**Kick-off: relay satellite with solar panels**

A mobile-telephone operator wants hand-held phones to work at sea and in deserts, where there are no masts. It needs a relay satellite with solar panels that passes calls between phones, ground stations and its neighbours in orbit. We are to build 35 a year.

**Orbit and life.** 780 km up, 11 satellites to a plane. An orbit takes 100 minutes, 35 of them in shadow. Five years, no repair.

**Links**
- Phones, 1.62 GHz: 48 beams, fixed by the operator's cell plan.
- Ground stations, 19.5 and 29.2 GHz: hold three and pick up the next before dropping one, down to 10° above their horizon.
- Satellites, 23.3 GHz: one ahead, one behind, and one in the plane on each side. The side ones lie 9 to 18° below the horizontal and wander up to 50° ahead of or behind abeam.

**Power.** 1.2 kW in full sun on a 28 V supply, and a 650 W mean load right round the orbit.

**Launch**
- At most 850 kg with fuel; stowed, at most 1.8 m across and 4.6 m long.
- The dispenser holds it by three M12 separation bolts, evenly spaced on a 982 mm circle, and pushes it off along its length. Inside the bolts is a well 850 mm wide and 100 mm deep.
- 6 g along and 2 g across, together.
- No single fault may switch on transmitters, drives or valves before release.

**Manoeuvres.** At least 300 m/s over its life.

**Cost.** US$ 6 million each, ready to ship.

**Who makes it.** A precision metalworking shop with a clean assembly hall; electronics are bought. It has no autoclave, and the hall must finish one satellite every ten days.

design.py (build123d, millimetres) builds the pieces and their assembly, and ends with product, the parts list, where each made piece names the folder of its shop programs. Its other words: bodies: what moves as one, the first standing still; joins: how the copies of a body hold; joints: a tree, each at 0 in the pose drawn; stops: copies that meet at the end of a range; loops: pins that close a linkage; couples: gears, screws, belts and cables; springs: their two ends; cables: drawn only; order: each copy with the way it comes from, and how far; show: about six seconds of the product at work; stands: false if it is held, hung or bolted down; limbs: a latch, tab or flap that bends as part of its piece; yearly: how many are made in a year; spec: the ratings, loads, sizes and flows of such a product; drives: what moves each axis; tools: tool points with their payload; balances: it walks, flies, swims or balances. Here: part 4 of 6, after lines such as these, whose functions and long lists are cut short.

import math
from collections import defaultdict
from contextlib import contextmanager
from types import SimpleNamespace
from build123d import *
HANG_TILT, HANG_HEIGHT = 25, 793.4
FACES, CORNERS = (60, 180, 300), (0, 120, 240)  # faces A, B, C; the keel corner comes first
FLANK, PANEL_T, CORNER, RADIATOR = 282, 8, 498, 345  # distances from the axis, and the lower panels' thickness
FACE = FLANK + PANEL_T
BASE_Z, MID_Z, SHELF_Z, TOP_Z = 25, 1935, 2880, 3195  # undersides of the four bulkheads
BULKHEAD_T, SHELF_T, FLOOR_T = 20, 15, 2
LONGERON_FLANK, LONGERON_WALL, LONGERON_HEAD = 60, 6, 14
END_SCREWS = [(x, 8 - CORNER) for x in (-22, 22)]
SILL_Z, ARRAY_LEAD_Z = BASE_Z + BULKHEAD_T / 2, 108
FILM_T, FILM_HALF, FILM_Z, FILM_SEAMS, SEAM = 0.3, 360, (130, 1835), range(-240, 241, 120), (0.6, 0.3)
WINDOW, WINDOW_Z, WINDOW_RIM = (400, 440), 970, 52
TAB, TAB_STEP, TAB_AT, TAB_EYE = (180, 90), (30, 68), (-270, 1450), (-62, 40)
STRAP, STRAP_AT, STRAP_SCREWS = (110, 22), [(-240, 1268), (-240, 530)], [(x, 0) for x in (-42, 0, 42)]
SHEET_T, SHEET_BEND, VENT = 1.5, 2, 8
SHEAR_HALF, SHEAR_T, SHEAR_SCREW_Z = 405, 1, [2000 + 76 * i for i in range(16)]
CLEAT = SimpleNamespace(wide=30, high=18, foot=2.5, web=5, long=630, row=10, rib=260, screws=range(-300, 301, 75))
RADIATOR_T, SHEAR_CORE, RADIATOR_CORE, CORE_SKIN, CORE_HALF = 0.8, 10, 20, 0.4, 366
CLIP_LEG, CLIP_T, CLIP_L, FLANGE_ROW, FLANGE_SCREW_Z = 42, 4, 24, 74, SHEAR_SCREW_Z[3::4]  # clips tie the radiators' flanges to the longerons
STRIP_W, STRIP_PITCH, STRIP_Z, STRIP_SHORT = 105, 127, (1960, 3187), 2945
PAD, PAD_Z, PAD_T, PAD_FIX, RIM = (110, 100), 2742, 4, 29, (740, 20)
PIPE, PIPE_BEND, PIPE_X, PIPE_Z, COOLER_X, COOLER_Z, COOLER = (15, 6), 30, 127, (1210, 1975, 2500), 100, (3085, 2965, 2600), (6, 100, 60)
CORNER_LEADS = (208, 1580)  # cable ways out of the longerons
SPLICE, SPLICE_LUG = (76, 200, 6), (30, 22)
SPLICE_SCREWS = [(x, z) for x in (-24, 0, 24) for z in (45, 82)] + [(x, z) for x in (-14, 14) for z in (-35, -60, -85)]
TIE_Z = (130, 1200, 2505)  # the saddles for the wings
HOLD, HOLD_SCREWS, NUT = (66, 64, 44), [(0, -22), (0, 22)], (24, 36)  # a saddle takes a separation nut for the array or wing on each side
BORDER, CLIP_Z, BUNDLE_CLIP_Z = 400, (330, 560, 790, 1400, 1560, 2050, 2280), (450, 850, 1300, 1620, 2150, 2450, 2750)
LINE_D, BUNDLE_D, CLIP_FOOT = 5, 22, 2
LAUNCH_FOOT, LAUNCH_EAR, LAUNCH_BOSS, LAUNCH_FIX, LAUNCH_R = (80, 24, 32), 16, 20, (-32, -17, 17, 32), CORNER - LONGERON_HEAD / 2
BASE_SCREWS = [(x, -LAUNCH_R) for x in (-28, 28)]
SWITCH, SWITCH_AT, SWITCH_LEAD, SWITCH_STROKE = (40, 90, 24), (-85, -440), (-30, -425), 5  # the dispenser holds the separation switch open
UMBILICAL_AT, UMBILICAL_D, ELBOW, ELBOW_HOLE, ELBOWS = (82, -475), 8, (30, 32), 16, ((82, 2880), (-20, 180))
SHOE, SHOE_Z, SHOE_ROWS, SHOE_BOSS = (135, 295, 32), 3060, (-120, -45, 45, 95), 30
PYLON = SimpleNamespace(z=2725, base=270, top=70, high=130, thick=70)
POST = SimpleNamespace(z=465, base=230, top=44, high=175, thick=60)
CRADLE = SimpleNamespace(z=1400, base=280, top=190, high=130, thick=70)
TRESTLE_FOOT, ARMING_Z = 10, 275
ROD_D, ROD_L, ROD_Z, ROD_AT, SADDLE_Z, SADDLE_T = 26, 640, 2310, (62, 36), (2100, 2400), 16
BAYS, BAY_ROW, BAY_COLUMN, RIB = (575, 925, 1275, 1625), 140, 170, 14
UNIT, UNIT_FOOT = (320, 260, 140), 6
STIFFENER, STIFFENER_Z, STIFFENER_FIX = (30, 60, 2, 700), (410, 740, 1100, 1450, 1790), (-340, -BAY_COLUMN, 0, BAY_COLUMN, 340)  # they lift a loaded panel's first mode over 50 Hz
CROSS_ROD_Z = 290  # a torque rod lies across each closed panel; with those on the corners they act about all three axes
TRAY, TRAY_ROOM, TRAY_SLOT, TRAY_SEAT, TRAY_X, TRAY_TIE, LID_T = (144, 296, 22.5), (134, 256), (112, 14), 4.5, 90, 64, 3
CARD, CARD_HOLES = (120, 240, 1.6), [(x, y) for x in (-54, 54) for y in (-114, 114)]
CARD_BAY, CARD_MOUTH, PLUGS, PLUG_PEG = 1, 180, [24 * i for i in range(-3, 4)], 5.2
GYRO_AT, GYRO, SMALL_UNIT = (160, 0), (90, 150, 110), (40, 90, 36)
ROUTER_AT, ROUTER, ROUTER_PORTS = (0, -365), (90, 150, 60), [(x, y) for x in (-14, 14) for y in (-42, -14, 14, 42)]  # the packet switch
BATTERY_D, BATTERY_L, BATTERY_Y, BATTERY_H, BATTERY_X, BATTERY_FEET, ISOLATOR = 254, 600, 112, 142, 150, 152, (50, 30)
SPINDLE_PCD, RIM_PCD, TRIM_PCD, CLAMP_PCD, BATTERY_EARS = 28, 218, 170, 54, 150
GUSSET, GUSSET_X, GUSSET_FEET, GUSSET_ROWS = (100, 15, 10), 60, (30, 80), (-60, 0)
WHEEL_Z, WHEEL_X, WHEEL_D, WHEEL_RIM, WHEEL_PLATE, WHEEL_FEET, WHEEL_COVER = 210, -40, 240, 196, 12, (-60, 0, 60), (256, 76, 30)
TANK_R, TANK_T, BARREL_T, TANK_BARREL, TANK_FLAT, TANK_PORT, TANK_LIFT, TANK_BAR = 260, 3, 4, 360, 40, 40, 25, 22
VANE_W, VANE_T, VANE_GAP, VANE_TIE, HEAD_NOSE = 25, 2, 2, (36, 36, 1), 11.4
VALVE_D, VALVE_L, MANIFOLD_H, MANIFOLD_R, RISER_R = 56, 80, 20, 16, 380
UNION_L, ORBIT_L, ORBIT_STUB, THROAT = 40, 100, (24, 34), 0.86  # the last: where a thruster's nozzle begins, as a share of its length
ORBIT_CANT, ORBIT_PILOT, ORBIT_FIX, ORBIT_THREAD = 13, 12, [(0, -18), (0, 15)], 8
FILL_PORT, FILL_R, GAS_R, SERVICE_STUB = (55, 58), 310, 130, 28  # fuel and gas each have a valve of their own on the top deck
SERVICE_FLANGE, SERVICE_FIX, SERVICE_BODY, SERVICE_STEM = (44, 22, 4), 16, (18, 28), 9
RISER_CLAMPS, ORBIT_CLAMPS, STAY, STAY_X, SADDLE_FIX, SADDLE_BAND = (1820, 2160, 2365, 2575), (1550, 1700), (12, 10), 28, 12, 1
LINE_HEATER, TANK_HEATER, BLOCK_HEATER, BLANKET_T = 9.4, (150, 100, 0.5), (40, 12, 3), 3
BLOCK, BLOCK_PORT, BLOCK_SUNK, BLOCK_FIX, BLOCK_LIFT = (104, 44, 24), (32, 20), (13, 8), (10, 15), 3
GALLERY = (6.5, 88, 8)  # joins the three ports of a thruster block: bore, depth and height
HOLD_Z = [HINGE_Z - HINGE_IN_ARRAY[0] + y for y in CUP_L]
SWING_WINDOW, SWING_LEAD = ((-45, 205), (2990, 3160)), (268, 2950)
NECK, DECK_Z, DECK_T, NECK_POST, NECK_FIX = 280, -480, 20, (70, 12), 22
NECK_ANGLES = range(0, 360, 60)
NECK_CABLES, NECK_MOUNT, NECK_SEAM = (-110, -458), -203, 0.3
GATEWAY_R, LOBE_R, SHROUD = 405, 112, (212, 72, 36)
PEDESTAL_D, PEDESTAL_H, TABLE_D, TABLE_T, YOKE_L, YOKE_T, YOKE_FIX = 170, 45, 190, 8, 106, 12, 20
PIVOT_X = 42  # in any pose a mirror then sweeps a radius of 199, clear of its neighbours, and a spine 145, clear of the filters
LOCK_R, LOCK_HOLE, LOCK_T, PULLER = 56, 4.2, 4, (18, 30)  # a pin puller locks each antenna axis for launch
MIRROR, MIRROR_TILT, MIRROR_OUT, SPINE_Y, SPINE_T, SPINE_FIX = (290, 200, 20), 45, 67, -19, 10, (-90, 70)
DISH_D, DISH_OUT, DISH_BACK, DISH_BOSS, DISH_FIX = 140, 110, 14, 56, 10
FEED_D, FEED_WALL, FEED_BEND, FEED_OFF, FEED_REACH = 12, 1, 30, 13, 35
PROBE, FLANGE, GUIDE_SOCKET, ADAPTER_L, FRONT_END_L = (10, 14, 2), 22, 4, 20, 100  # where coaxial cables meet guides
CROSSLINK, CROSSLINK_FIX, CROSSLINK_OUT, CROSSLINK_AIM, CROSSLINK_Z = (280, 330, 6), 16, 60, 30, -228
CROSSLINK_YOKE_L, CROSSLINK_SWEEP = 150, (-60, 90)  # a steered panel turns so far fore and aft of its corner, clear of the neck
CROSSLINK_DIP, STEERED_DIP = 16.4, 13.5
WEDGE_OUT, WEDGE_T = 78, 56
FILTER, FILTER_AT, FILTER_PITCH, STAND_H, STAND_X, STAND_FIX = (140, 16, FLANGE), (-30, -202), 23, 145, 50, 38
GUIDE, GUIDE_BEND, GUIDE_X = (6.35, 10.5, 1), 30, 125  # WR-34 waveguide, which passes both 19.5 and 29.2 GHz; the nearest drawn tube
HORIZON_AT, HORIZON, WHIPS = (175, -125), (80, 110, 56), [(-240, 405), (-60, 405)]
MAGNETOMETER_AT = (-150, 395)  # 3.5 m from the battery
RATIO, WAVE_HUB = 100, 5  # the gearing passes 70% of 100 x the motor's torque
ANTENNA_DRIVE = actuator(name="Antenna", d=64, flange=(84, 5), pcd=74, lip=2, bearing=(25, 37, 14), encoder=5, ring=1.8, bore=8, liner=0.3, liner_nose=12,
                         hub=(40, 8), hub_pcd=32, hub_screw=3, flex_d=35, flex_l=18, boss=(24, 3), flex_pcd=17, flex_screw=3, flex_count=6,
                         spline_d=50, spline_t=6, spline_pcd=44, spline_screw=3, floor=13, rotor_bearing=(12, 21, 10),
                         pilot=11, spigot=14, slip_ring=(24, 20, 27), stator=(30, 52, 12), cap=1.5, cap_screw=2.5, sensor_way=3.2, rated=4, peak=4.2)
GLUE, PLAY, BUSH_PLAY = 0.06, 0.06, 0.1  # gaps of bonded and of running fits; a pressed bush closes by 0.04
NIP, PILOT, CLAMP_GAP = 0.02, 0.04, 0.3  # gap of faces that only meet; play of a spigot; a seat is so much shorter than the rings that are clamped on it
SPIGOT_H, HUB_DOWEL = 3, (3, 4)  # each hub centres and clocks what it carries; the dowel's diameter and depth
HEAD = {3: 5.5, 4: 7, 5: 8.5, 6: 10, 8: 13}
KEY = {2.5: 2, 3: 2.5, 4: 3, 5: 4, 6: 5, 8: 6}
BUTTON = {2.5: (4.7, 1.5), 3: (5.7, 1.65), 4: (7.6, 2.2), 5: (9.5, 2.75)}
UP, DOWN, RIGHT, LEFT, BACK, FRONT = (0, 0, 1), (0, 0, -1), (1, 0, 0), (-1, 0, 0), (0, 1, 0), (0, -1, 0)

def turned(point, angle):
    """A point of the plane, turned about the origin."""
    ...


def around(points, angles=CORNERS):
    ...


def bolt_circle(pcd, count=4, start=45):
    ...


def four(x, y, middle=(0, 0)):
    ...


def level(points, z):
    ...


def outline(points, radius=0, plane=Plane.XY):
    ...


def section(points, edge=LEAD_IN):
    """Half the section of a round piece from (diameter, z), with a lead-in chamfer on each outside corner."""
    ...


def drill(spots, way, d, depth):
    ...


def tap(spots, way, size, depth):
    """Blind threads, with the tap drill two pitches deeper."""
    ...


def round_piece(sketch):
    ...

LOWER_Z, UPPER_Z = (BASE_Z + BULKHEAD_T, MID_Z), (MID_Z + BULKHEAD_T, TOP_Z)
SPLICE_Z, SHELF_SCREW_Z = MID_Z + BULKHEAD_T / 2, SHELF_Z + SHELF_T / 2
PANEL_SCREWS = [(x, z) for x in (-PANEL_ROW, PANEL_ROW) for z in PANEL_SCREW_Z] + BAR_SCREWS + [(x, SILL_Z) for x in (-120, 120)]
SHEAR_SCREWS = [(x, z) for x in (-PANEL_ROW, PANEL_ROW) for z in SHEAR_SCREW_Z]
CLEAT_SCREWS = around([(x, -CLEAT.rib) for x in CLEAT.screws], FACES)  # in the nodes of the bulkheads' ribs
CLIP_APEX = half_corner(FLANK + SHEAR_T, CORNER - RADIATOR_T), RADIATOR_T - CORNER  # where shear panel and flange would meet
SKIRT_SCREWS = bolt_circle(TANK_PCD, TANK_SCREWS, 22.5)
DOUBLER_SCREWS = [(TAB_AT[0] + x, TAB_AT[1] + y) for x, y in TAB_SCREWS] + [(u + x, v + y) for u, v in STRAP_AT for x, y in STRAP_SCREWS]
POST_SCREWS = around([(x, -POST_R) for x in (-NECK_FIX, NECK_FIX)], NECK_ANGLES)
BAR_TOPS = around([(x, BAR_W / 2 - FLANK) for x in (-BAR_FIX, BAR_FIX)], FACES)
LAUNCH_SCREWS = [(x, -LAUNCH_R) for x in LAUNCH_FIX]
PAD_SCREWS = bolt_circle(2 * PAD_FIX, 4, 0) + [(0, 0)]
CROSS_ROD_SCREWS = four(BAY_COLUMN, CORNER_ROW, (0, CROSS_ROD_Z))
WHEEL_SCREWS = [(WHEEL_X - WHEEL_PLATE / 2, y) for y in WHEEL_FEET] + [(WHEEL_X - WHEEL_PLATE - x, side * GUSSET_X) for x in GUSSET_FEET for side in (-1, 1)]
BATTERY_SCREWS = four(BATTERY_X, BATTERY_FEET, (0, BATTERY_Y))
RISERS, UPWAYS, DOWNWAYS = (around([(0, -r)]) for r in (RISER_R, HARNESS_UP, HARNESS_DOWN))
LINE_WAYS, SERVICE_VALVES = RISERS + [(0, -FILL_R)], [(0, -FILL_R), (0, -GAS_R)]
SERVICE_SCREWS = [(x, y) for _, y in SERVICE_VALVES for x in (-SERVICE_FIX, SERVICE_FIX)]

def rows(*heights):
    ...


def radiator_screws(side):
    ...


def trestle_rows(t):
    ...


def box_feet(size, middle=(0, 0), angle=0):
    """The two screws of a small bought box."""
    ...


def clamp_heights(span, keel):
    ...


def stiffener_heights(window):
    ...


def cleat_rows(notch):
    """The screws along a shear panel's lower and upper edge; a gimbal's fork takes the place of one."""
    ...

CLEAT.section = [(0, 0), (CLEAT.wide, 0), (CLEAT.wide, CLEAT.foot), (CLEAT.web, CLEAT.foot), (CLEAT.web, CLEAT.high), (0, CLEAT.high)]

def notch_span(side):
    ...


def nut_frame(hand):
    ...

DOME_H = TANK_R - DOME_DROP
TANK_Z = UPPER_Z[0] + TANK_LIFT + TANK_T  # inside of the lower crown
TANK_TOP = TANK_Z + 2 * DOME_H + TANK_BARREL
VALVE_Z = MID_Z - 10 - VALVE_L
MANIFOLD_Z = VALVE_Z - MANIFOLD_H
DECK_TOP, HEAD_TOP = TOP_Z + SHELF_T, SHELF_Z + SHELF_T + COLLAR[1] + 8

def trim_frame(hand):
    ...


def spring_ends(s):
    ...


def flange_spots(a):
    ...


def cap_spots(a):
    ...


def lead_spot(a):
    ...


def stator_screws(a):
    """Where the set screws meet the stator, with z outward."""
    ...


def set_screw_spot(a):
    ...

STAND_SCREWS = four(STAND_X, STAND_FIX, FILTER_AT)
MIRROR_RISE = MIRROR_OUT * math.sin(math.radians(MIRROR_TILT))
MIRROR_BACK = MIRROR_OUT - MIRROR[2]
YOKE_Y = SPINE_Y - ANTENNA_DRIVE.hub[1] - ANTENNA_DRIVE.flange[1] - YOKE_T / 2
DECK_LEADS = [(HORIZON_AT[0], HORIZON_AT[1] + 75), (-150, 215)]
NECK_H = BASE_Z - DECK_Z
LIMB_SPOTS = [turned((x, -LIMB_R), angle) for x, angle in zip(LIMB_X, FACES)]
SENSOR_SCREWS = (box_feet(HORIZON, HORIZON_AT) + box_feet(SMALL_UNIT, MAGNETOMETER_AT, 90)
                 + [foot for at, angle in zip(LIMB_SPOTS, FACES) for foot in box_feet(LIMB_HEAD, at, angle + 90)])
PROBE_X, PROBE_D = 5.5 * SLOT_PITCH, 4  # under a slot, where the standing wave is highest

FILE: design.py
def make_crosslink_wedge():
    """y is up the body from the panel's middle, z outward from the neck."""
    slope, half = math.tan(math.radians(CROSSLINK_DIP)), 70
    with BuildPart() as piece:
        extrude(outline([(-half, 0), (half, 0), (half, WEDGE_OUT + half * slope), (-half, WEDGE_OUT - half * slope)], 3, Plane.YZ), WEDGE_T / 2, both=True)
        drill([(-WEDGE_T / 2, -38, 26)], RIGHT, 36, WEDGE_T)
        drill([(-WEDGE_T / 2, 36, 50)], RIGHT, 50, WEDGE_T)
        tap([(x, NECK_MOUNT - CROSSLINK_Z, 0) for x in (-YOKE_FIX, YOKE_FIX)], UP, 5, 14)
        tap([(x, 0, WEDGE_OUT) for x in (-CROSSLINK_FIX, CROSSLINK_FIX)], (0, *turned((0, -1), CROSSLINK_DIP)), 5, 12)
    return piece.part


def make_screw(standard, size, length):
    with BuildPart() as piece:
        if standard == "ISO4762":
            head, high = HEAD[size], size
            revolve(section([(0, -length), (size, -length), (size, 0), (head, 0), (head, high), (0, high)], 0.1 * size), Axis.Z)
        else:
            head, high = BUTTON[size]
            revolve(section([(0, -length), (size, -length), (size, 0), (head, 0), (head, 0.15 * high), (0.88 * head, 0.45 * high), (0.8 * size, high), (0, high)], 0), Axis.Z)
        with BuildSketch(Plane.XY.offset(high)):
            RegularPolygon(KEY[size] / 2 if standard == "ISO4762" else 0.3 * size, 6, major_radius=False)
        extrude(amount=-0.55 * high, mode=Mode.SUBTRACT)
    return piece.part


def make_grommet(hole, length, bore=0):
    bore = bore or hole - (2 if hole > 10 else 1.4)
    return round_piece(section([(bore, 1), (hole + 3, 1), (hole + 3, 0), (hole + 0.2, 0), (hole + 0.2, -length), (bore, -length)], 0))


def make_socket(hole, length, body, high, rim=3):
    """A keyed panel socket on z = 0, bonded in its hole; the cable is drawn through the place of its plug."""
    return round_piece(section([(body - 4, -length), (hole - GLUE, -length), (hole - GLUE, 0), (hole + rim, 0), (hole + rim, 1), (body, 1), (body, high), (body - 4, high)], 0))


def make_pin(d, z0, z1):
    return round_piece(section([(0, z0), (d, z0), (d, z1), (0, z1)], 0.5))


# ======== Where each copy stands, what moves with it, and the order in which it goes on

HANG = Plane((0, 0, HANG_HEIGHT), x_dir=FRONT, z_dir=(-math.cos(math.radians(HANG_TILT)), 0, math.sin(math.radians(HANG_TILT)))).location
PLACES, BODIES, STEPS = defaultdict(list), defaultdict(list, bus=[]), [[]]
JOINS, JOINTS, COUPLES, DRIVES, LOOPS, STOPS, SPRINGS, LIMBS, CABLES, SCREWS = [], [], [], [], [], [], [], [], [], {}


def spot(frame, point=(0, 0, 0)):
    return [round(v, 4) for v in (HANG * frame * Pos(point)).position]


def aim(frame, way=UP):
    return [round(v, 7) for v in ((HANG * frame * Pos(way)).position - (HANG * frame).position).normalized()]


def stand(piece, place, body):
    PLACES[piece].append(HANG * place)
    BODIES[body].append(f"{piece}-{len(PLACES[piece])}")
    return BODIES[body][-1]


def step(names, frame, way, travel):
    STEPS[-1].append({"put": list(names), "from": aim(frame, way), "travel": travel})


def first_bring(frame, move):
    """The last step's way in has one more straight move, before the one that it has."""
    last = STEPS[-1][-1]
    way, travel = last.pop("from"), last.pop("travel")
    last["path"] = [[round(v * travel, 4) for v in way], [round(v * Vector(move).length, 4) for v in aim(frame, move)]]


def put(piece, place, way=UP, travel=60, body="bus", **joins):
    """One copy, which comes from way (in its own frame) and is joined to the copies named: glue=[...], press=[...]."""
    name = stand(piece, place, body)
    step([name], place, way, travel)
    JOINS.extend([name, other, kind] for kind, others in joins.items() for other in others)
    return name


def put_all(piece, places, way=UP, travel=60, body="bus", **joins):
    """Copies that come from one side in one step."""
    names = [stand(piece, place, body) for place in places]
    step(names, places[0], way, travel)
    JOINS.extend([name, other, kind] for name in names for kind, others in joins.items() for other in others)
    return names


def wind(piece, place, line):
    """Tape or a blanket that is wound on where it lies."""
    name = stand(piece, place, "bus")
    STEPS[-1].append({"put": [name], "in_place": "wound"})
    JOINS.append([name, line, "glue"])
    return name


def put_unit(parts, place, way=UP, travel=60):
    """The parts of a bought unit, as (piece, body)."""
    names = [stand(piece, place, body) for piece, body in parts]
    step(names, place, way, travel)
    return names


def screw(size, length, frame, spots, way=UP, body="bus", standard="ISO4762"):
    """Screws whose heads bear on spots and look along way."""
    piece = f"{'Cap' if standard == 'ISO4762' else 'Button'} screw M{size}x{length}"
    SCREWS[piece] = standard, size, length
    return put_all(piece, [frame * Plane(p, z_dir=way).location for p in spots], UP, length + 2, body)


@contextmanager
def aside(name, frame, way=UP, travel=300):
    """What is put on inside this block is built on the bench, and then comes from way as one."""
    STEPS.append([])
    yield
    steps = STEPS.pop()
    STEPS[-1].append({"group": name, "steps": steps})
    step(["@" + name], frame, way, travel)


def side(angle, distance, z=0):
    """A frame on the body's outside: x across, y up the body, z outward."""
    return Rot(0, 0, angle) * Pos(0, -distance, z) * Rot(90, 0, 0)


def hinge(name, on, moves, frame, axis=UP, **more):
    JOINTS.append({"name": name, "type": "hinge", "on": on, "moves": moves, "at": spot(frame), "axis": aim(frame, axis), **more})


def drive(a, joint, frame, out, on, moves, span, speed, slips=True):
    """Builds an actuator on the bench and slides it into its bore. frame is that of its housing, out that of its hub.
    Without a slip ring the cables twist in a loop, and a longer dowel reaches through the spacer."""
    def named(piece):
        return f"{a.name} {piece}"
    spins = joint + " rotor"
    with aside(joint + " drive", frame, UP, 20 - a.z_end + a.slip_ring[1] + 20):
        case = put(named("drive housing"), frame, body=on)
        outer, inner = put_unit([(named("output bearing outer"), on), (named("output bearing inner"), moves)], frame * Pos(0, 0, a.z_bearing), DOWN, 80)
        hub = put(named("output hub"), out, UP, 60, moves, press=[inner])
        put("Hub dowel" if slips else "Cross pin", out * Pos(a.hub_pcd / 2, 0, a.hub[1] - HUB_DOWEL[1]), UP, 30, moves, press=[hub])
        head, scale_ring = put_unit([(named("encoder head"), on), (named("encoder ring"), moves)], frame, DOWN, 80)
        put(named("preload ring"), out, DOWN, 80, moves)
        flex = put(named("flexspline"), out, DOWN, 80, moves)
        screw(a.flex_screw, 4 * a.flex_screw - 2, out, level(bolt_circle(a.flex_pcd, a.flex_count), a.z_flex - a.boss[1]), DOWN, moves)
        put(named("circular spline"), frame, DOWN, 40, on)
        with aside(joint + " motor", frame, DOWN, 40):
            motor = put(named("motor case"), frame, body=on)
            race, cone = put_unit([(named("rotor bearing outer"), on), (named("rotor bearing inner"), spins)], frame * Pos(0, 0, a.z_floor), DOWN, 80)
            shaft = put(named("rotor shaft"), frame, UP, 80, spins, press=[cone])
            wave = put(named("wave generator"), frame, UP, 30, spins)
            put("Set screw", frame * Pos(set_screw_spot(a)) * Rot(0, 90, 0), UP, 8, spins)
        screw(a.spline_screw, 10 * a.spline_screw - 5, frame, level(bolt_circle(a.spline_pcd), a.z_floor), DOWN, on)
        magnet = put(named("motor rotor"), frame, DOWN, 50, spins, glue=[shaft])
        coils = put(named("motor stator"), frame, DOWN, 50, on)
        for place in stator_screws(a):
            put("Set screw", frame * place * Pos(0, 0, 4), UP, 12, on)
        cap = put(named("motor cap"), frame, DOWN, 30, on)
        put("Drive heater", frame * Pos(-lead_spot(a)[0], 0, a.z_end - a.cap) * Rot(180, 0, 0), UP, 10, on, glue=[cap])
        put("Motor socket", frame * Pos(*lead_spot(a), a.z_end - a.cap) * Rot(180, 0, 0), UP, 10, on, glue=[cap])
        screw(a.cap_screw, 8, frame, level(cap_spots(a), a.z_end - a.cap), DOWN, on, "ISO7380")
        tube = put(named("cable tube"), out, UP, 140, moves, glue=[hub])
        if slips:
            brushes, rings = put_unit([(named("slip ring stator"), on), (named("slip ring rotor"), moves)], frame, DOWN, 30)
            JOINS.extend([[brushes, cap, "glue"], [rings, tube, "glue"]])
    JOINS.extend([[outer, case, "glue"], [head, case, "glue"], [scale_ring, hub, "glue"], [race, motor, "glue"]])
    hinge(joint, on, moves, frame, range=span)
    hinge(spins, on, spins, frame)
    COUPLES.append({"follows": spins, "drive": joint, "ratio": -RATIO, "between": [wave, flex], "unit": True})
    DRIVES.append({"joint": joint, "by": [coils, magnet], "rated": a.rated, "peak": a.peak, "speed": speed, "brake": False})


BODY = Location()
PILES = {(180, -1): ["Drive", "Drive", "Inhibit", "Processor"], (180, 1): ["Drive", "Attitude", "Processor", "Processor"],
         (300, -1): ["Processor"] * 4, (300, 1): ["Drive"] * 4}
UNITS = {(60, 0): "Channeliser", (60, 3): "Ka transceiver", (180, 0): "Channeliser", (180, 2): "Ka transceiver", (180, 3): "Ka transceiver",
         (300, 0): "Channeliser", (300, 2): "Ka transceiver", (300, 3): "Power unit"}


def tray_frame(angle, hand, storey):
    return side(angle, FLANK) * Pos(hand * TRAY_X, BAYS[CARD_BAY]) * Rot(0, 180, 90 + 90 * hand) * Pos(0, 0, storey * TRAY[2])


def unit_frame(angle, bay):
    return side(angle, FLANK) * Pos(0, BAYS[bay]) * Rot(0, 180, 0)


def build_frame():
    def line_ways(bulkhead, z):
        put_all("Line grommet", [Pos(*at, z) for at in LINE_WAYS], press=[bulkhead])
        put_all("Harness grommet", [Pos(*at, z) for at in UPWAYS], press=[bulkhead])
    def cleats(bulkhead):
        put_all("Shear cleat", [bulkhead * Rot(0, 0, angle) * Pos(0, -FLANK) for angle in FACES])
        screw(5, 12, bulkhead, level(CLEAT_SCREWS, CLEAT.foot))

    def longeron_with_brackets(piece, angle, span, travel):
        turn, heights = Rot(0, 0, angle), clamp_heights(span, not angle)
        with aside(f"{piece.lower()} {angle}", turn, FRONT, travel):
            name = put(piece, turn)
            put_all("Long line bracket" if span == UPPER_Z and not angle else "Line bracket", [turn * Pos(0, LONGERON_HEAD - CORNER, z) for z in heights], BACK)
            screw(5, 25, side(angle, CORNER), [(STAY_X, z, 0) for z in heights], standard="ISO7380")
        return name

    def clamp_line(tape, angle, radius, heights):
        axis = Rot(0, 0, angle) * Pos(0, -radius)
        put_all("Line clamp", [axis * Pos(0, 0, z) for z in heights], LEFT, 30, clamp=[tape])
        screw(4, 10, axis, [(LINE_HEATER / 2 + NIP - SADDLE_BAND, -SADDLE_FIX, z) for z in heights], LEFT, standard="ISO7380")

    line_ways(put("Middle bulkhead", Pos(0, 0, MID_Z)), UPPER_Z[0])
    for angle in FACES:
        put("Frame bar", side(angle, FLANK), FRONT)
    screw(5, 20, BODY, level(BAR_TOPS, UPPER_Z[0] - 8))
    cleats(Pos(0, 0, UPPER_Z[0]))
    with aside("tank", BODY, UP, 100):
        foot = put("Tank foot", Pos(0, 0, UPPER_Z[0]))
        bottom = put("Tank dome", Pos(0, 0, TANK_Z), weld=[foot])
        put("Tank skirt", Pos(0, 0, UPPER_Z[0]), DOWN, 100, weld=[bottom])
        vanes = [put("Tank vane", Rot(0, 0, turn) * Pos(0, VANE_T / 2, (TANK_Z + TANK_TOP) / 2 + NIP) * Rot(90, 0, 0), BACK, 300, weld=[foot, bottom]) for turn in range(0, 360, 90)]
        put("Vane tie", Pos(0, 0, TANK_TOP - VANE_GAP + NIP), weld=vanes)
        barrel = put("Tank barrel", Pos(0, 0, TANK_Z + DOME_H), UP, 660, weld=[bottom, *vanes])
        top = put("Tank dome", Pos(0, 0, TANK_TOP) * Rot(180, 0, 0), DOWN, 280, weld=[barrel])
        head = put("Tank head", Pos(0, 0, TANK_TOP + TANK_T), weld=[top])
        middle = Pos(0, 0, (TANK_Z + TANK_TOP) / 2)
        heaters = [put("Tank heater", middle * Rot(0, 0, turn - TANK_HEATER[0] / 2), (*turned((1, 0), TANK_HEATER[0] / 2), 0), 220, glue=[barrel]) for turn in (0, 180)]
        put("Upper tank blanket", middle, UP, 520, glue=heaters)
        put("Lower tank blanket", middle * Rot(180, 0, 0), UP, 520, glue=heaters)
    screw(6, 30, BODY, level(SKIRT_SCREWS, MID_Z), DOWN)
    with aside("valve", BODY, DOWN, 60):
        valve = put("Latch valve", Pos(0, 0, VALVE_Z) * Rot(0, 0, -90))
        manifold = put("Manifold", Pos(0, 0, MANIFOLD_Z), DOWN, weld=[valve])
    JOINS.append([valve, foot, "weld"])
    fill = put("Fill line", Rot(0, 0, -90), DOWN, 1500, weld=[valve])
    risers = [put("Fuel riser", Rot(0, 0, angle - 90), DOWN, 1500, weld=[manifold]) for angle in CORNERS]
    line = put("Orbit line", Rot(0, 0, -90), DOWN, weld=[manifold])
    orbit_tape = wind("Orbit line heater", Rot(0, 0, -90), line)
    for angle in CORNERS:
        lower = longeron_with_brackets("Lower longeron" if angle else "Lower keel longeron", angle, LOWER_Z, 250)
        put_all("Wall grommet", [side(angle, CORNER, z) for z in CORNER_LEADS[:1 if angle else 2]], press=[lower])
        screw(5, 20, Rot(0, 0, angle), level(END_SCREWS, UPPER_Z[0] - 8))
        longeron_with_brackets("Upper longeron" if angle else "Upper keel longeron", angle, UPPER_Z, 200)
        put("Splice plate", side(angle, CORNER, SPLICE_Z))
        screw(5, 16, side(angle, CORNER, SPLICE_Z), level(SPLICE_SCREWS, SPLICE[2]))
    cell = Pos(0, BATTERY_Y, SHELF_Z + SHELF_T + BATTERY_H) * Rot(90, 90, 0)
    seats = [cell * Pos(0, 0, hand * BATTERY_X) for hand in (-1, 1)]
    with aside("battery", BODY, UP, 400):
        shelf = put("Battery shelf", Pos(0, 0, SHELF_Z))
        line_ways(shelf, SHELF_Z + SHELF_T)
        cradles = put_all("Battery cradle", seats, BACK)
        screw(6, 25, BODY, level(BATTERY_SCREWS, SHELF_Z), DOWN)
        battery = put("Battery", cell * Rot(0, 180, 0), BACK, 150, clamp=cradles)
        put_all("Battery clamp", seats, BACK, 150, clamp=[battery])
        screw(6, 25, cell, [(x, 12.5, z) for x, z in four(BATTERY_EARS, BATTERY_X)], BACK)
        put("Battery isolator", cell * Rot(0, 180, 0) * Pos(0, 0, BATTERY_L / 2))
        saddles = put_all("Battery saddle", [cell * Pos(0, 0, x) for x in (COOLER_X, -COOLER_X)], RIGHT, glue=[battery])
    for angle in CORNERS:
        screw(5, 20, side(angle, CORNER), level(rows(SHELF_SCREW_Z), 0))
    put("Tank collar", Pos(0, 0, SHELF_Z + SHELF_T), UP, 16, glue=[shelf])
    first_bring(BODY, (120, -300, 300))
    gas = put("Gas line", Rot(0, 0, -90), UP, 8, weld=[head])
    first_bring(BODY, (0, -90, 300))
    deck = Pos(0, 0, DECK_TOP)
    with aside("top deck", BODY, UP, 100):
        roof = put("Top deck", deck)
        cleats(Pos(0, 0, TOP_Z) * Rot(0, 180, 0))
    put_all("Deck grommet", [deck * Pos(at) for at in UPWAYS + [SWITCH_LEAD]], press=[roof])
    put_all("Launch foot", [deck * Rot(0, 0, angle) * Pos(0, -LAUNCH_R) for angle in CORNERS])
    screw(8, 45, deck, level(around(LAUNCH_SCREWS), LAUNCH_EAR))
    put("Separation switch", deck * Pos(SWITCH_AT))
    screw(5, 16, deck, level(box_feet(SWITCH, SWITCH_AT), 6))
    put("Umbilical socket", deck * Pos(UMBILICAL_AT), glue=[roof])
    for angle, riser in zip(CORNERS, risers):
        seat = deck * Rot(0, 0, angle) * Pos(0, -RISER_R, BLOCK_LIFT)
        put_all("Insulating washer", [seat * Pos(x, y, -BLOCK_LIFT) for x, y in four(*BLOCK_FIX)])
        with aside(f"thruster pair {angle}", seat, UP, 60):
            block = put("Thruster block", seat)
            union = put("Fuel union", seat, DOWN, 10, weld=[block])
            put("Gallery plug", seat * Pos(BLOCK[0] / 2, 0, GALLERY[2]) * Rot(0, 90, 0), UP, 10, weld=[block])
            for hand in (-1, 1):
                put("Trim thruster", seat * trim_frame(hand), weld=[block])
            put("Block heater", seat * Pos(0, -BLOCK[1] / 2, BLOCK[2] / 2) * Rot(90, 0, 0), glue=[block])
        JOINS.append([riser, union, "weld"])
        clamp_line(wind("Riser heater", Rot(0, 0, angle - 90), riser), angle, RISER_R, RISER_CLAMPS)
        screw(5, 40, seat, level(four(*BLOCK_FIX), BLOCK[2]))
    put_all("Insulating washer", [deck * Pos(at) for at in SERVICE_SCREWS])
    for at, service in zip(SERVICE_VALVES, (fill, gas)):
        seat = deck * Pos(*at, BLOCK_LIFT)
        with aside(f"service valve {len(PLACES['Service valve']) + 1}", seat, UP, 60):
            port = put("Service valve", seat)
            put("Valve heater", seat, DOWN, 40, glue=[port])
            put("Valve hood", seat, UP, 40, glue=[port])
        JOINS.append([port, service, "weld"])
    screw(5, 16, deck, level(SERVICE_SCREWS, BLOCK_LIFT + SERVICE_FLANGE[2]))
    wind("Gas line heater", Rot(0, 0, -90), gas)
    clamp_line(wind("Fill line heater", Rot(0, 0, -90), fill), 0, FILL_R, clamp_heights(UPPER_Z, True))
    clamp_line(orbit_tape, 0, RISER_R, ORBIT_CLAMPS)
    return line, saddles


WHEEL = Pos(WHEEL_X, 0, WHEEL_Z) * Rot(90, 90, 0)
ROUTER_FRAME = Pos(*ROUTER_AT, LOWER_Z[0]) * Rot(0, 0, 90)

def build_base():
    with aside("base", BODY, DOWN, 500):
        floor = put("Base bulkhead", Pos(0, 0, BASE_Z))
        put_all("Harness grommet", [Pos(*at, LOWER_Z[0]) for at in DOWNWAYS], press=[floor])
        with aside("wheel", BODY, UP, 60):
            stand_plate = put("Wheel plate", WHEEL)
            put("Motor grommet", WHEEL * Pos(0, 30), press=[stand_plate])
            put_all("Wheel gusset", [WHEEL * Pos(x, 0, -WHEEL_PLATE) * Rot(0, 90, 0) for x in (-GUSSET_X, GUSSET_X)], RIGHT)
            screw(5, 25, WHEEL, [(x, y, 0) for x in (-GUSSET_X, GUSSET_X) for y in GUSSET_ROWS])
            spindle = put("Wheel spindle", WHEEL)
            screw(4, 20, WHEEL, level(bolt_circle(SPINDLE_PCD, 3, 30), -WHEEL_PLATE), DOWN)
            coils = put("Wheel stator", WHEEL, glue=[spindle])
            with aside("flywheel", WHEEL, UP, 80):
                wheel = put("Flywheel", WHEEL, body="wheel")
                put("Flywheel rim", WHEEL, DOWN, 40, "wheel", press=[wheel])
                screw(4, 10, WHEEL, level(bolt_circle(RIM_PCD, 6), 37), body="wheel")
                outer, inner = put_unit([("Antenna output bearing outer", "wheel"), ("Antenna output bearing inner", "bus")], WHEEL * Pos(0, 0, 48), UP, 40)
                put("Wheel clamp", WHEEL * Pos(0, 0, 62), body="wheel")
                screw(3, 8, WHEEL, level(bolt_circle(CLAMP_PCD), 64), body="wheel", standard="ISO7380")
                screw(4, 6, WHEEL, level(bolt_circle(TRIM_PCD, 6, 15), 37), body="wheel", standard="ISO7380")
                magnets = put("Wheel magnet ring", WHEEL, DOWN, 60, "wheel", glue=[wheel])
            put("Wheel retainer", WHEEL * Pos(0, 0, 62))
            screw(5, 10, WHEEL, [(0, 0, 64)], standard="ISO7380")
            put("Wheel cover", WHEEL * Pos(0, 0, WHEEL_COVER[1]) * Rot(180, 0, 0), DOWN, 90, glue=[stand_plate])
        screw(5, 30, BODY, level(WHEEL_SCREWS, BASE_Z), DOWN)
        put("Gyro package", Pos(*GYRO_AT, LOWER_Z[0]))
        put("Packet switch", ROUTER_FRAME)
        screw(5, 16, BODY, level(box_feet(GYRO, GYRO_AT) + box_feet(ROUTER, ROUTER_AT, 90), LOWER_Z[0] + 6))
        posts = {angle: put("Neck post", side(angle, NECK - SHEET_T), FRONT) for angle in NECK_ANGLES}
        screw(5, 30, BODY, level(POST_SCREWS, LOWER_Z[0]))
    screw(8, 35, BODY, level(around(BASE_SCREWS), BASE_Z), DOWN)
    JOINS.extend([[outer, wheel, "glue"], [inner, spindle, "press"]])
    hinge("wheel", "bus", "wheel", WHEEL)
    DRIVES.append({"joint": "wheel", "by": [coils, magnets], "rated": 0.05, "peak": 0.07, "speed": 36000, "brake": False})
    return posts


def lay(piece, frame, thick, over, **joins):
    """A flat piece on the frame's z = 0; turned over, it serves the other side of the body."""
    return put(piece, frame * Pos(0, 0, thick) * Rot(0, 180, 0) if over else frame, DOWN if over else UP, **joins)


def sandwich(kind, frame, deep, over, sheet):
    core = lay(f"{kind} core", frame, deep, over, glue=[sheet])
    lay(f"{kind} skin", frame * Pos(0, 0, deep), CORE_SKIN, over, glue=[core])


def build_shear_panel(angle, notch):
    wall, kind = side(angle, FLANK), "Gimbal shear" if notch else "Shear"
    with aside(f"shear panel {angle}", wall, UP, 120):
        web = lay(f"{kind} panel", wall, SHEAR_T, notch < 0)
        sandwich(kind, wall * Pos(0, 0, SHEAR_T), SHEAR_CORE, notch < 0, web)
    clipped = [(x, z) for x, z in SHEAR_SCREWS if z in FLANGE_SCREW_Z]
    screw(4, 6, wall, level([p for p in SHEAR_SCREWS if p not in clipped] + cleat_rows(notch), SHEAR_T), standard="ISO7380")
    clips = [Rot(0, 0, angle - 60 * hand) * Pos(hand * CLIP_APEX[0], CLIP_APEX[1], z) * Rot(0, 90 - 90 * hand, 0) for hand in (-1, 1) for z in FLANGE_SCREW_Z]
    put_all("Radiator clip", clips, (*turned((0, -1), 60), 0))
    screw(4, 12, wall, level(clipped, SHEAR_T + CLIP_T), standard="ISO7380")
    if notch:
        put("Spar grommet", wall * Pos(notch * SWING_LEAD[0], SWING_LEAD[1], SHEAR_T), press=[web])


def build_radiator(angle, notch, pipes):
    skin = side(angle, RADIATOR)
    if not notch:
        pipes = pipes + [put("Battery heat pipe", side(angle, 0) * Pos(x, 0), UP, 150, glue=[saddle]) for x, saddle in zip((-COOLER_X, COOLER_X), BATTERY_SADDLES)]
    with aside(f"radiator {angle}", skin, UP, 250):
        shell = put(("Radiator", "Right radiator", "Left radiator")[notch], Rot(0, 0, angle) * Pos(0, 0, MID_Z))
        sandwich("Notched radiator" if notch else "Radiator", skin * Pos(0, 0, -RADIATOR_T) * Rot(0, 180, 0), RADIATOR_CORE, notch > 0, shell)
        for i in range(6):
            x = (i - 2.5) * STRIP_PITCH
            short = notch and notch_span(notch)[0] < x < notch_span(notch)[1]
            place = skin * Pos(x, (STRIP_Z[0] + (STRIP_SHORT if short else STRIP_Z[1])) / 2)
            if short and i == 2:
                put("Pad mirror strip", place * Pos(0, 0, FILM_T) * Rot(0, 180, 0), DOWN, glue=[shell])
            else:
                put("Long mirror strip" if not short else "Pad mirror strip" if i == 3 else "Short mirror strip", place, glue=[shell])
        if notch:
            put("Snubber pad", skin * Pos(0, PAD_Z))
            put("Pad backing", skin * Pos(0, PAD_Z, -RADIATOR_T) * Rot(0, 180, 0))
            screw(4, 12, skin * Pos(0, PAD_Z), level(PAD_SCREWS, PAD_T), standard="ISO7380")
    JOINS.extend([pipe, shell, "glue"] for pipe in pipes)  # with heat-conducting silicone, which a wire cuts again
    lay("Top rim", skin * Pos(0, TOP_Z + 7), SHEET_T, notch < 0)
    screw(4, 10, skin, [(x, z, SHEET_T * (z > TOP_Z)) for x, z in radiator_screws(notch)], standard="ISO7380")
    for hand in (-1, 1):
        screw(4, 6, side(angle - 60 * hand, CORNER), [(hand * FLANGE_ROW, z, 0) for z in FLANGE_SCREW_Z], standard="ISO7380")
    return shell


def build_lower_face(angle):
    skin, window = side(angle, FACE), angle == FACES[0]
    with aside(f"panel {angle}", skin, UP, 300):
        panel = put("Window panel" if window else "Equipment panel", side(angle, FLANK))
        pipes = put_all("Radio heat pipe", [side(angle, 0) * Pos(x, 0) for x in (-PIPE_X, PIPE_X)], BACK, 760, glue=[panel])
        inside = side(angle, FLANK) * Rot(0, 180, 0)
        put_all("Panel stiffener", [inside * Pos(0, z) for z in stiffener_heights(window)])
        screw(5, 8, inside, [(x, z, STIFFENER[2]) for x in STIFFENER_FIX for z in stiffener_heights(window)])
        if not window:
            across = inside * Pos(0, CROSS_ROD_Z) * Rot(0, 0, 90)
            with aside(f"torque rod {angle}", inside, UP, 100):
                rod = put("Torque rod", across * Pos(ROD_AT[0], 0, ROD_AT[1]) * Rot(90, 0, 0))
                for y, way in ((-BAY_COLUMN, FRONT), (BAY_COLUMN, BACK)):
                    put("Rod saddle", across * Pos(0, y), way, 200, glue=[rod])
            screw(5, 16, inside, level(CROSS_ROD_SCREWS, 10))
        for (face, bay), unit in UNITS.items():
            if face == angle:
                put(unit, unit_frame(angle, bay))
                screw(5, 12, unit_frame(angle, bay), level(four(BAY_COLUMN, BAY_ROW), UNIT_FOOT))
        for (face, hand), cards in PILES.items():
            if face == angle:
                for storey, card in enumerate(cards):
                    tray = tray_frame(angle, hand, storey)
                    put("Card tray", tray)
                    put(card + " card", tray * Pos(0, 0, TRAY_SEAT))
                    screw(3, 6, tray, level(CARD_HOLES, TRAY_SEAT + CARD[2]), standard="ISO7380")
                put("Tray lid", tray_frame(angle, hand, len(cards)))
                screw(5, 100, tray_frame(angle, hand, len(cards)), level(four(TRAY_TIE, BAY_ROW), LID_T))
        put("Wall grommet", skin * Pos(0, ARRAY_LEAD_Z), press=[panel])
        put("Window film" if window else "Panel film", skin, glue=[panel])
        if window:
            put("Window frame", skin * Pos(0, WINDOW_Z), glue=[panel])
            put("Doubler", skin * Pos(*TAB_AT, FILM_T))
            put_all("Strap", [skin * Pos(*at, FILM_T) for at in STRAP_AT])
            screw(4, 10, skin, level(DOUBLER_SCREWS, FILM_T + SHEET_T), standard="ISO7380")
    screw(4, 14, skin, level(PANEL_SCREWS, 0), standard="ISO7380")
    return panel, pipes


def build_face(angle, notch):
    build_shear_panel(angle, notch)
    panel, pipes = build_lower_face(angle)
    if notch:
        build_mount(*WING_SIDES[notch < 0])
    return build_radiator(angle, notch, pipes), panel


LINE_SIDE, NUTS = dict(zip(CORNERS, (1, -1, 1))), {}  # the side of each corner on which its firing line runs


def beside(angle, hand, z, d):
    """Where a cable's clip stands: on the edge of the lower panel, or above that on the radiator's flange."""
    if z > MID_Z:
        return side(angle, CORNER, z) * Pos(hand * (48 + 1.5 * d), 0)
    return side(angle + 60 * hand, FACE, z) * Pos(-hand * (BORDER - d / 5), 0)


def nut_sides(angle, z):
    """Face B has no wing."""
    return (LINE_SIDE[angle],) if angle and z in TIE_Z else (-1, 1)


def build_corner(angle, line):
    def fitting(piece, z, spots, grip):
        name = put(piece, side(angle, CORNER, z), UP, 160)
        screw(5, grip + 10, side(angle, CORNER, z), level(spots, grip))
        return name
    for z in (*HOLD_Z, *TIE_Z):
        put("Hold-down saddle", side(angle, CORNER, z))
        screw(5, 55, side(angle, CORNER, z), level(HOLD_SCREWS, HOLD[2]))
        for hand in nut_sides(angle, z):
            NUTS[angle, hand, z] = put("Separation nut", side(angle, CORNER, z) * nut_frame(hand), UP, 15)
    other = ("Line clip", LINE_D, [z for z in CLIP_Z if z < MID_Z]) if angle else ("Bundle clip", BUNDLE_D, BUNDLE_CLIP_Z)
    for hand, (piece, d, heights) in zip((LINE_SIDE[angle], -LINE_SIDE[angle]), (("Line clip", LINE_D, CLIP_Z), other)):
        for z in heights:
            put(piece, beside(angle, hand, z, d) * Pos(0, 0, NIP), UP, 30, glue=[SKINS[(angle + 60 * hand) % 360][z < MID_Z]])
    if angle:
        hand = Rot(0, 0, 0 if angle == CORNERS[1] else 180)
        with aside(f"torque rod {angle}", side(angle, CORNER), UP, 100):
            rod = put("Torque rod", side(angle, CORNER, ROD_Z) * hand * Pos(ROD_AT[0], 0, ROD_AT[1]) * Rot(90, 0, 0))
            for z, way in zip(SADDLE_Z, (FRONT, BACK) if angle == CORNERS[1] else (BACK, FRONT)):
                put("Rod saddle", side(angle, CORNER, z) * hand, way, 300, glue=[rod])
        screw(5, 20, side(angle, CORNER), level(rows(*SADDLE_Z), 10))
        return
    put("Launch shoe", side(angle, CORNER, SHOE_Z))
    screw(8, 20, side(angle, CORNER, SHOE_Z), level(rows(*SHOE_ROWS), 6))
    fitting("Pylon", PYLON.z, rows(*trestle_rows(PYLON)), TRESTLE_FOOT)
    post = fitting("Launch post", POST.z, rows(*trestle_rows(POST)), TRESTLE_FOOT)
    put("Launch pin", side(angle, CORNER + POST.high, POST.z), press=[post])
    seat = side(angle, CORNER, CRADLE.z)
    with aside("orbit thruster", seat, UP, 160):
        cradle = put("Thruster bracket", seat)
        put("Line grommet", seat * Pos(0, 0, TRESTLE_FOOT + 2), UP, 20, press=[cradle])
        first_bring(seat, (CRADLE.thick, 0, 0))
        engine = put("Orbit thruster", seat * Pos(0, 0, CRADLE.high))
        screw(5, 30, seat, level(ORBIT_FIX, CRADLE.high - ORBIT_STUB[0]), DOWN)
        first_bring(seat, (0, 0, -CRADLE.high))
    screw(5, 20, seat, level(rows(*trestle_rows(CRADLE)), TRESTLE_FOOT))
    JOINS.append([engine, line, "weld"])
    fitting("Arming plug", ARMING_Z, box_feet(SMALL_UNIT), 6)
    for at, wall in zip(ELBOWS, (SKINS[FACES[0]][0], "Lower keel longeron-1")):
        put("Umbilical elbow", side(angle, CORNER) * Pos(*at, NIP), UP, 40, glue=[wall])


def crosslink_panel(frame, body):
    with aside(f"crosslink {len(PLACES['Crosslink body']) + 1}", frame, UP, 60):
        guides = put("Crosslink body", frame, body=body)
        put("Slot plate", frame * Pos(0, 0, CROSSLINK[2]), body=body, braze=[guides])
        put("Feed bar" if body == "bus" else "Scanning feed bar", frame * Pos(PROBE_X, 0), DOWN, 15, body, glue=[guides])
    screw(5, 16, frame, [(x, 0, CROSSLINK[2] + 1) for x in (-CROSSLINK_FIX, CROSSLINK_FIX)], body=body, standard="ISO7380")


def yoke_with_lock(piece, frame, body):
    with aside(f"{piece.lower()} {len(PLACES[piece]) + 1}", frame, BACK, 60):
        put(piece, frame, body=body)
        put("Pin puller", frame * Pos(0, -LOCK_R, -YOKE_T / 2) * Rot(180, 0, 0), UP, 25, body)


def mounted(a, frame, body, length=12):
    screw(4, length, frame, level(flange_spots(a), 0), body=body)


FORE_AND_AFT = CORNERS[0], FACES[1]


def fixed_crosslink(angle):
    return side(angle, NECK + WEDGE_OUT, CROSSLINK_Z) * Rot(CROSSLINK_DIP, 0, 0)


def build_neck(posts):
    a, steered = ANTENNA_DRIVE, []
    for angle in FACES:
        wall = put("Aft neck wall" if angle == FACES[1] else "Neck wall", Rot(0, 0, angle) * Pos(0, 0, DECK_Z), FRONT, 200, glue=[posts[(angle + turn) % 360] for turn in (-60, 0, 60)])
    for angle in (*CORNERS, FACES[1]):
        put_all("Wall grommet", [side(angle, NECK, z) for z in NECK_CABLES[:1 if angle in FACES else 2]], press=[posts[angle]])
    wind("Neck blanket", BODY, wall)
    inside = [(x, NECK_MOUNT, -SHEET_T - NECK_POST[1]) for x in (-YOKE_FIX, YOKE_FIX)]
    for angle in FORE_AND_AFT:
        put("Crosslink wedge", side(angle, NECK, CROSSLINK_Z))
        screw(5, 25, side(angle, NECK), inside, DOWN)
        first_bring(BODY, (0, 0, -NECK_H))
    for name, angle, hand in (("right crosslink", CORNERS[1], -1), ("left crosslink", CORNERS[2], 1)):
        yoke = Rot(0, 0, angle) * Pos(0, -NECK - CROSSLINK_YOKE_L, NECK_MOUNT) * Rot(180, 0, 0)
        frame = yoke * Pos(0, 0, YOKE_T / 2 + a.flange[1])
        out = frame * Rot(0, 0, hand * CROSSLINK_AIM)
        yoke_with_lock("Crosslink yoke", yoke, "bus")
        screw(5, 20, side(angle, NECK), inside, DOWN)
        first_bring(BODY, (0, 0, -NECK_H))
        drive(a, name, frame, out, "bus", name, sorted(-hand * (CROSSLINK_AIM + turn) for turn in CROSSLINK_SWEEP), 1)
        mounted(a, frame, "bus")
        put("Crosslink arm", out * Pos(0, 0, a.hub[1]), body=name)
        screw(3, 18, out, level(bolt_circle(a.hub_pcd), a.hub[1] + YOKE_T), body=name)
        panel = out * Pos(0, CROSSLINK_OUT, a.hub[1] + YOKE_T / 2) * Rot(STEERED_DIP - 90, 0, 180)
        crosslink_panel(panel, name)
        steered.append((name, angle, frame, out, panel))
    return steered


EARTH = Pos(0, 0, DECK_Z - DECK_T)
LIMB_FRAMES = [EARTH * Pos(at) * Rot(0, 0, angle - 90) * Rot(180, 0, 0) for at, angle in zip(LIMB_SPOTS, FACES)]


def build_deck():
    with aside("deck", BODY, DOWN, 200):
        deck = put("Antenna deck", Pos(0, 0, DECK_Z))
        for angle in CORNERS:
            crown = Rot(0, 0, angle) * Pos(0, -GATEWAY_R, DECK_Z + SHROUD[1]) * Rot(0, 180, 0)
            shroud = put("Gimbal shroud", crown, DOWN, glue=[deck])
            put("Shroud blanket", crown * Pos(0, 0, -1 - NIP), DOWN, 90, glue=[shroud])
        put_all("Deck grommet", [EARTH * Pos(at) * Rot(180, 0, 0) for at in DECK_LEADS], press=[deck])
        rack = EARTH * Pos(FILTER_AT) * Rot(180, 0, 0)
        stands = put_all("Filter stand", [rack * Pos(x, 0) * Rot(90, 90, 0) for x in (-STAND_X, STAND_X)], BACK)
        screw(5, 30, BODY, level(STAND_SCREWS, DECK_Z))
        for i in range(-2, 3):
            row = rack * Pos(0, i * FILTER_PITCH)
            with aside(f"filter {i + 3}", row, UP, 300):
                can = put("Filter", row * Pos(0, 0, STAND_H), glue=stands)
                for turn, end in ((0, "Guide adapter"), (180, "Ka front end")):
                    guide = put("Waveguide", row * Rot(0, 0, turn), RIGHT, solder=[can])
                    unit = put(end, row * Rot(0, 0, turn) * Pos(GUIDE_X, 0, -GUIDE_SOCKET), DOWN, 20, solder=[guide], glue=[deck])
            put("Block heater", row * Pos(FLANGE / 2 - GUIDE_X, 0, -GUIDE_SOCKET - FRONT_END_L / 2) * Rot(0, 90, 0), UP, 20, glue=[unit])
        put("Horizon sensor", EARTH * Pos(HORIZON_AT) * Rot(180, 0, 0))
        put_all("Limb head", LIMB_FRAMES)
        put("Magnetometer", EARTH * Pos(MAGNETOMETER_AT) * Rot(180, 0, 90))
        screw(5, 16, EARTH, level(SENSOR_SCREWS, -6), DOWN)
        put_all("Command antenna", [EARTH * Pos(at) * Rot(180, 0, 0) for at in WHIPS])
    screw(5, 30, EARTH, level(POST_SCREWS, 0), DOWN)
    put("Deck blanket", EARTH, DOWN, 200, glue=[deck])


def build_gateway(number, at):
    a, table, dish = ANTENNA_DRIVE, f"gateway {number} table", f"gateway {number} reflector"
    foot = EARTH * Pos(at) * Rot(180, 0, 0)
    azimuth = foot * Pos(0, 0, PEDESTAL_H + a.flange[1])
    out = azimuth * Rot(0, 0, -FACES[0])
    top = out * Pos(0, 0, a.hub[1])
    pivot = top * Pos(PIVOT_X, 0, TABLE_T + YOKE_L)
    yoke = pivot * Pos(0, YOKE_Y) * Rot(-90, 0, 180)
    elevation = yoke * Pos(0, 0, YOKE_T / 2 + a.flange[1])
    spine, mirror = pivot * Pos(0, SPINE_Y) * Rot(90, 0, 0), pivot * Rot(0, -MIRROR_TILT, 0) * Pos(0, 0, MIRROR_BACK)
    bowl = pivot * Pos(-MIRROR_RISE - DISH_OUT, 0, MIRROR_RISE) * Rot(0, 90, 0)
    put("Gateway pedestal", foot)
    put("Lock plate", foot * Pos(0, 0, PEDESTAL_H - LOCK_T))
    drive(a, f"gateway {number} azimuth", azimuth, out, "bus", table, [-180, 180], 6)
    mounted(a, azimuth, "bus", 60)
    with aside(table, top, UP, 60):
        put("Turntable", top, body=table)
        put("Pin puller", top * Pos(0, LOCK_R, TABLE_T), UP, 25, table)
        yoke_with_lock("Yoke", yoke, table)
        screw(5, 16, top, [(PIVOT_X + x, YOKE_Y, 0) for x in (-YOKE_FIX, YOKE_FIX)], DOWN, table, "ISO7380")
    screw(3, 14, top, level(bolt_circle(a.hub_pcd), TABLE_T), body=table)
    drive(a, f"gateway {number} elevation", elevation, elevation, table, dish, [0, 62], 3)
    mounted(a, elevation, table)
    with aside(dish, pivot, BACK, 40):
        flat = put("Mirror", mirror, body=dish)
        feed = put("Feed", mirror, body=dish, glue=[flat])
        put("Spine", spine, DOWN, 150, body=dish)
        put("Coaxial probe", mirror * Pos(-FEED_OFF, 0), DOWN, 15, dish, glue=[feed])
        screw(4, 25, mirror, [(x, SPINE_Y + SPINE_T / 2, -15) for x in SPINE_FIX], DOWN, dish)
        put("Dish", bowl, LEFT, 200, dish)
        screw(4, 20, bowl, [(x, SPINE_Y + SPINE_T / 2, -DISH_BACK - 12) for x in (-DISH_FIX, DISH_FIX)], DOWN, dish)
    screw(3, 16, elevation, level(bolt_circle(a.hub_pcd), a.hub[1] + SPINE_T), body=dish)
    first_bring(elevation, (0, 0, MIRROR[1] / 2 + 20))
    return SimpleNamespace(azimuth=azimuth, top=top, elevation=elevation, mirror=mirror, reflector=flat, table=table, dish=dish)


def sprung(s, copy, frame, *bodies):
    SPRINGS.append({"copy": copy, **{end: [body, spot(frame, (x, *leg[1]))] for end, body, x, leg in zip(("from", "to"), bodies, spring_ends(s), s.legs)}})
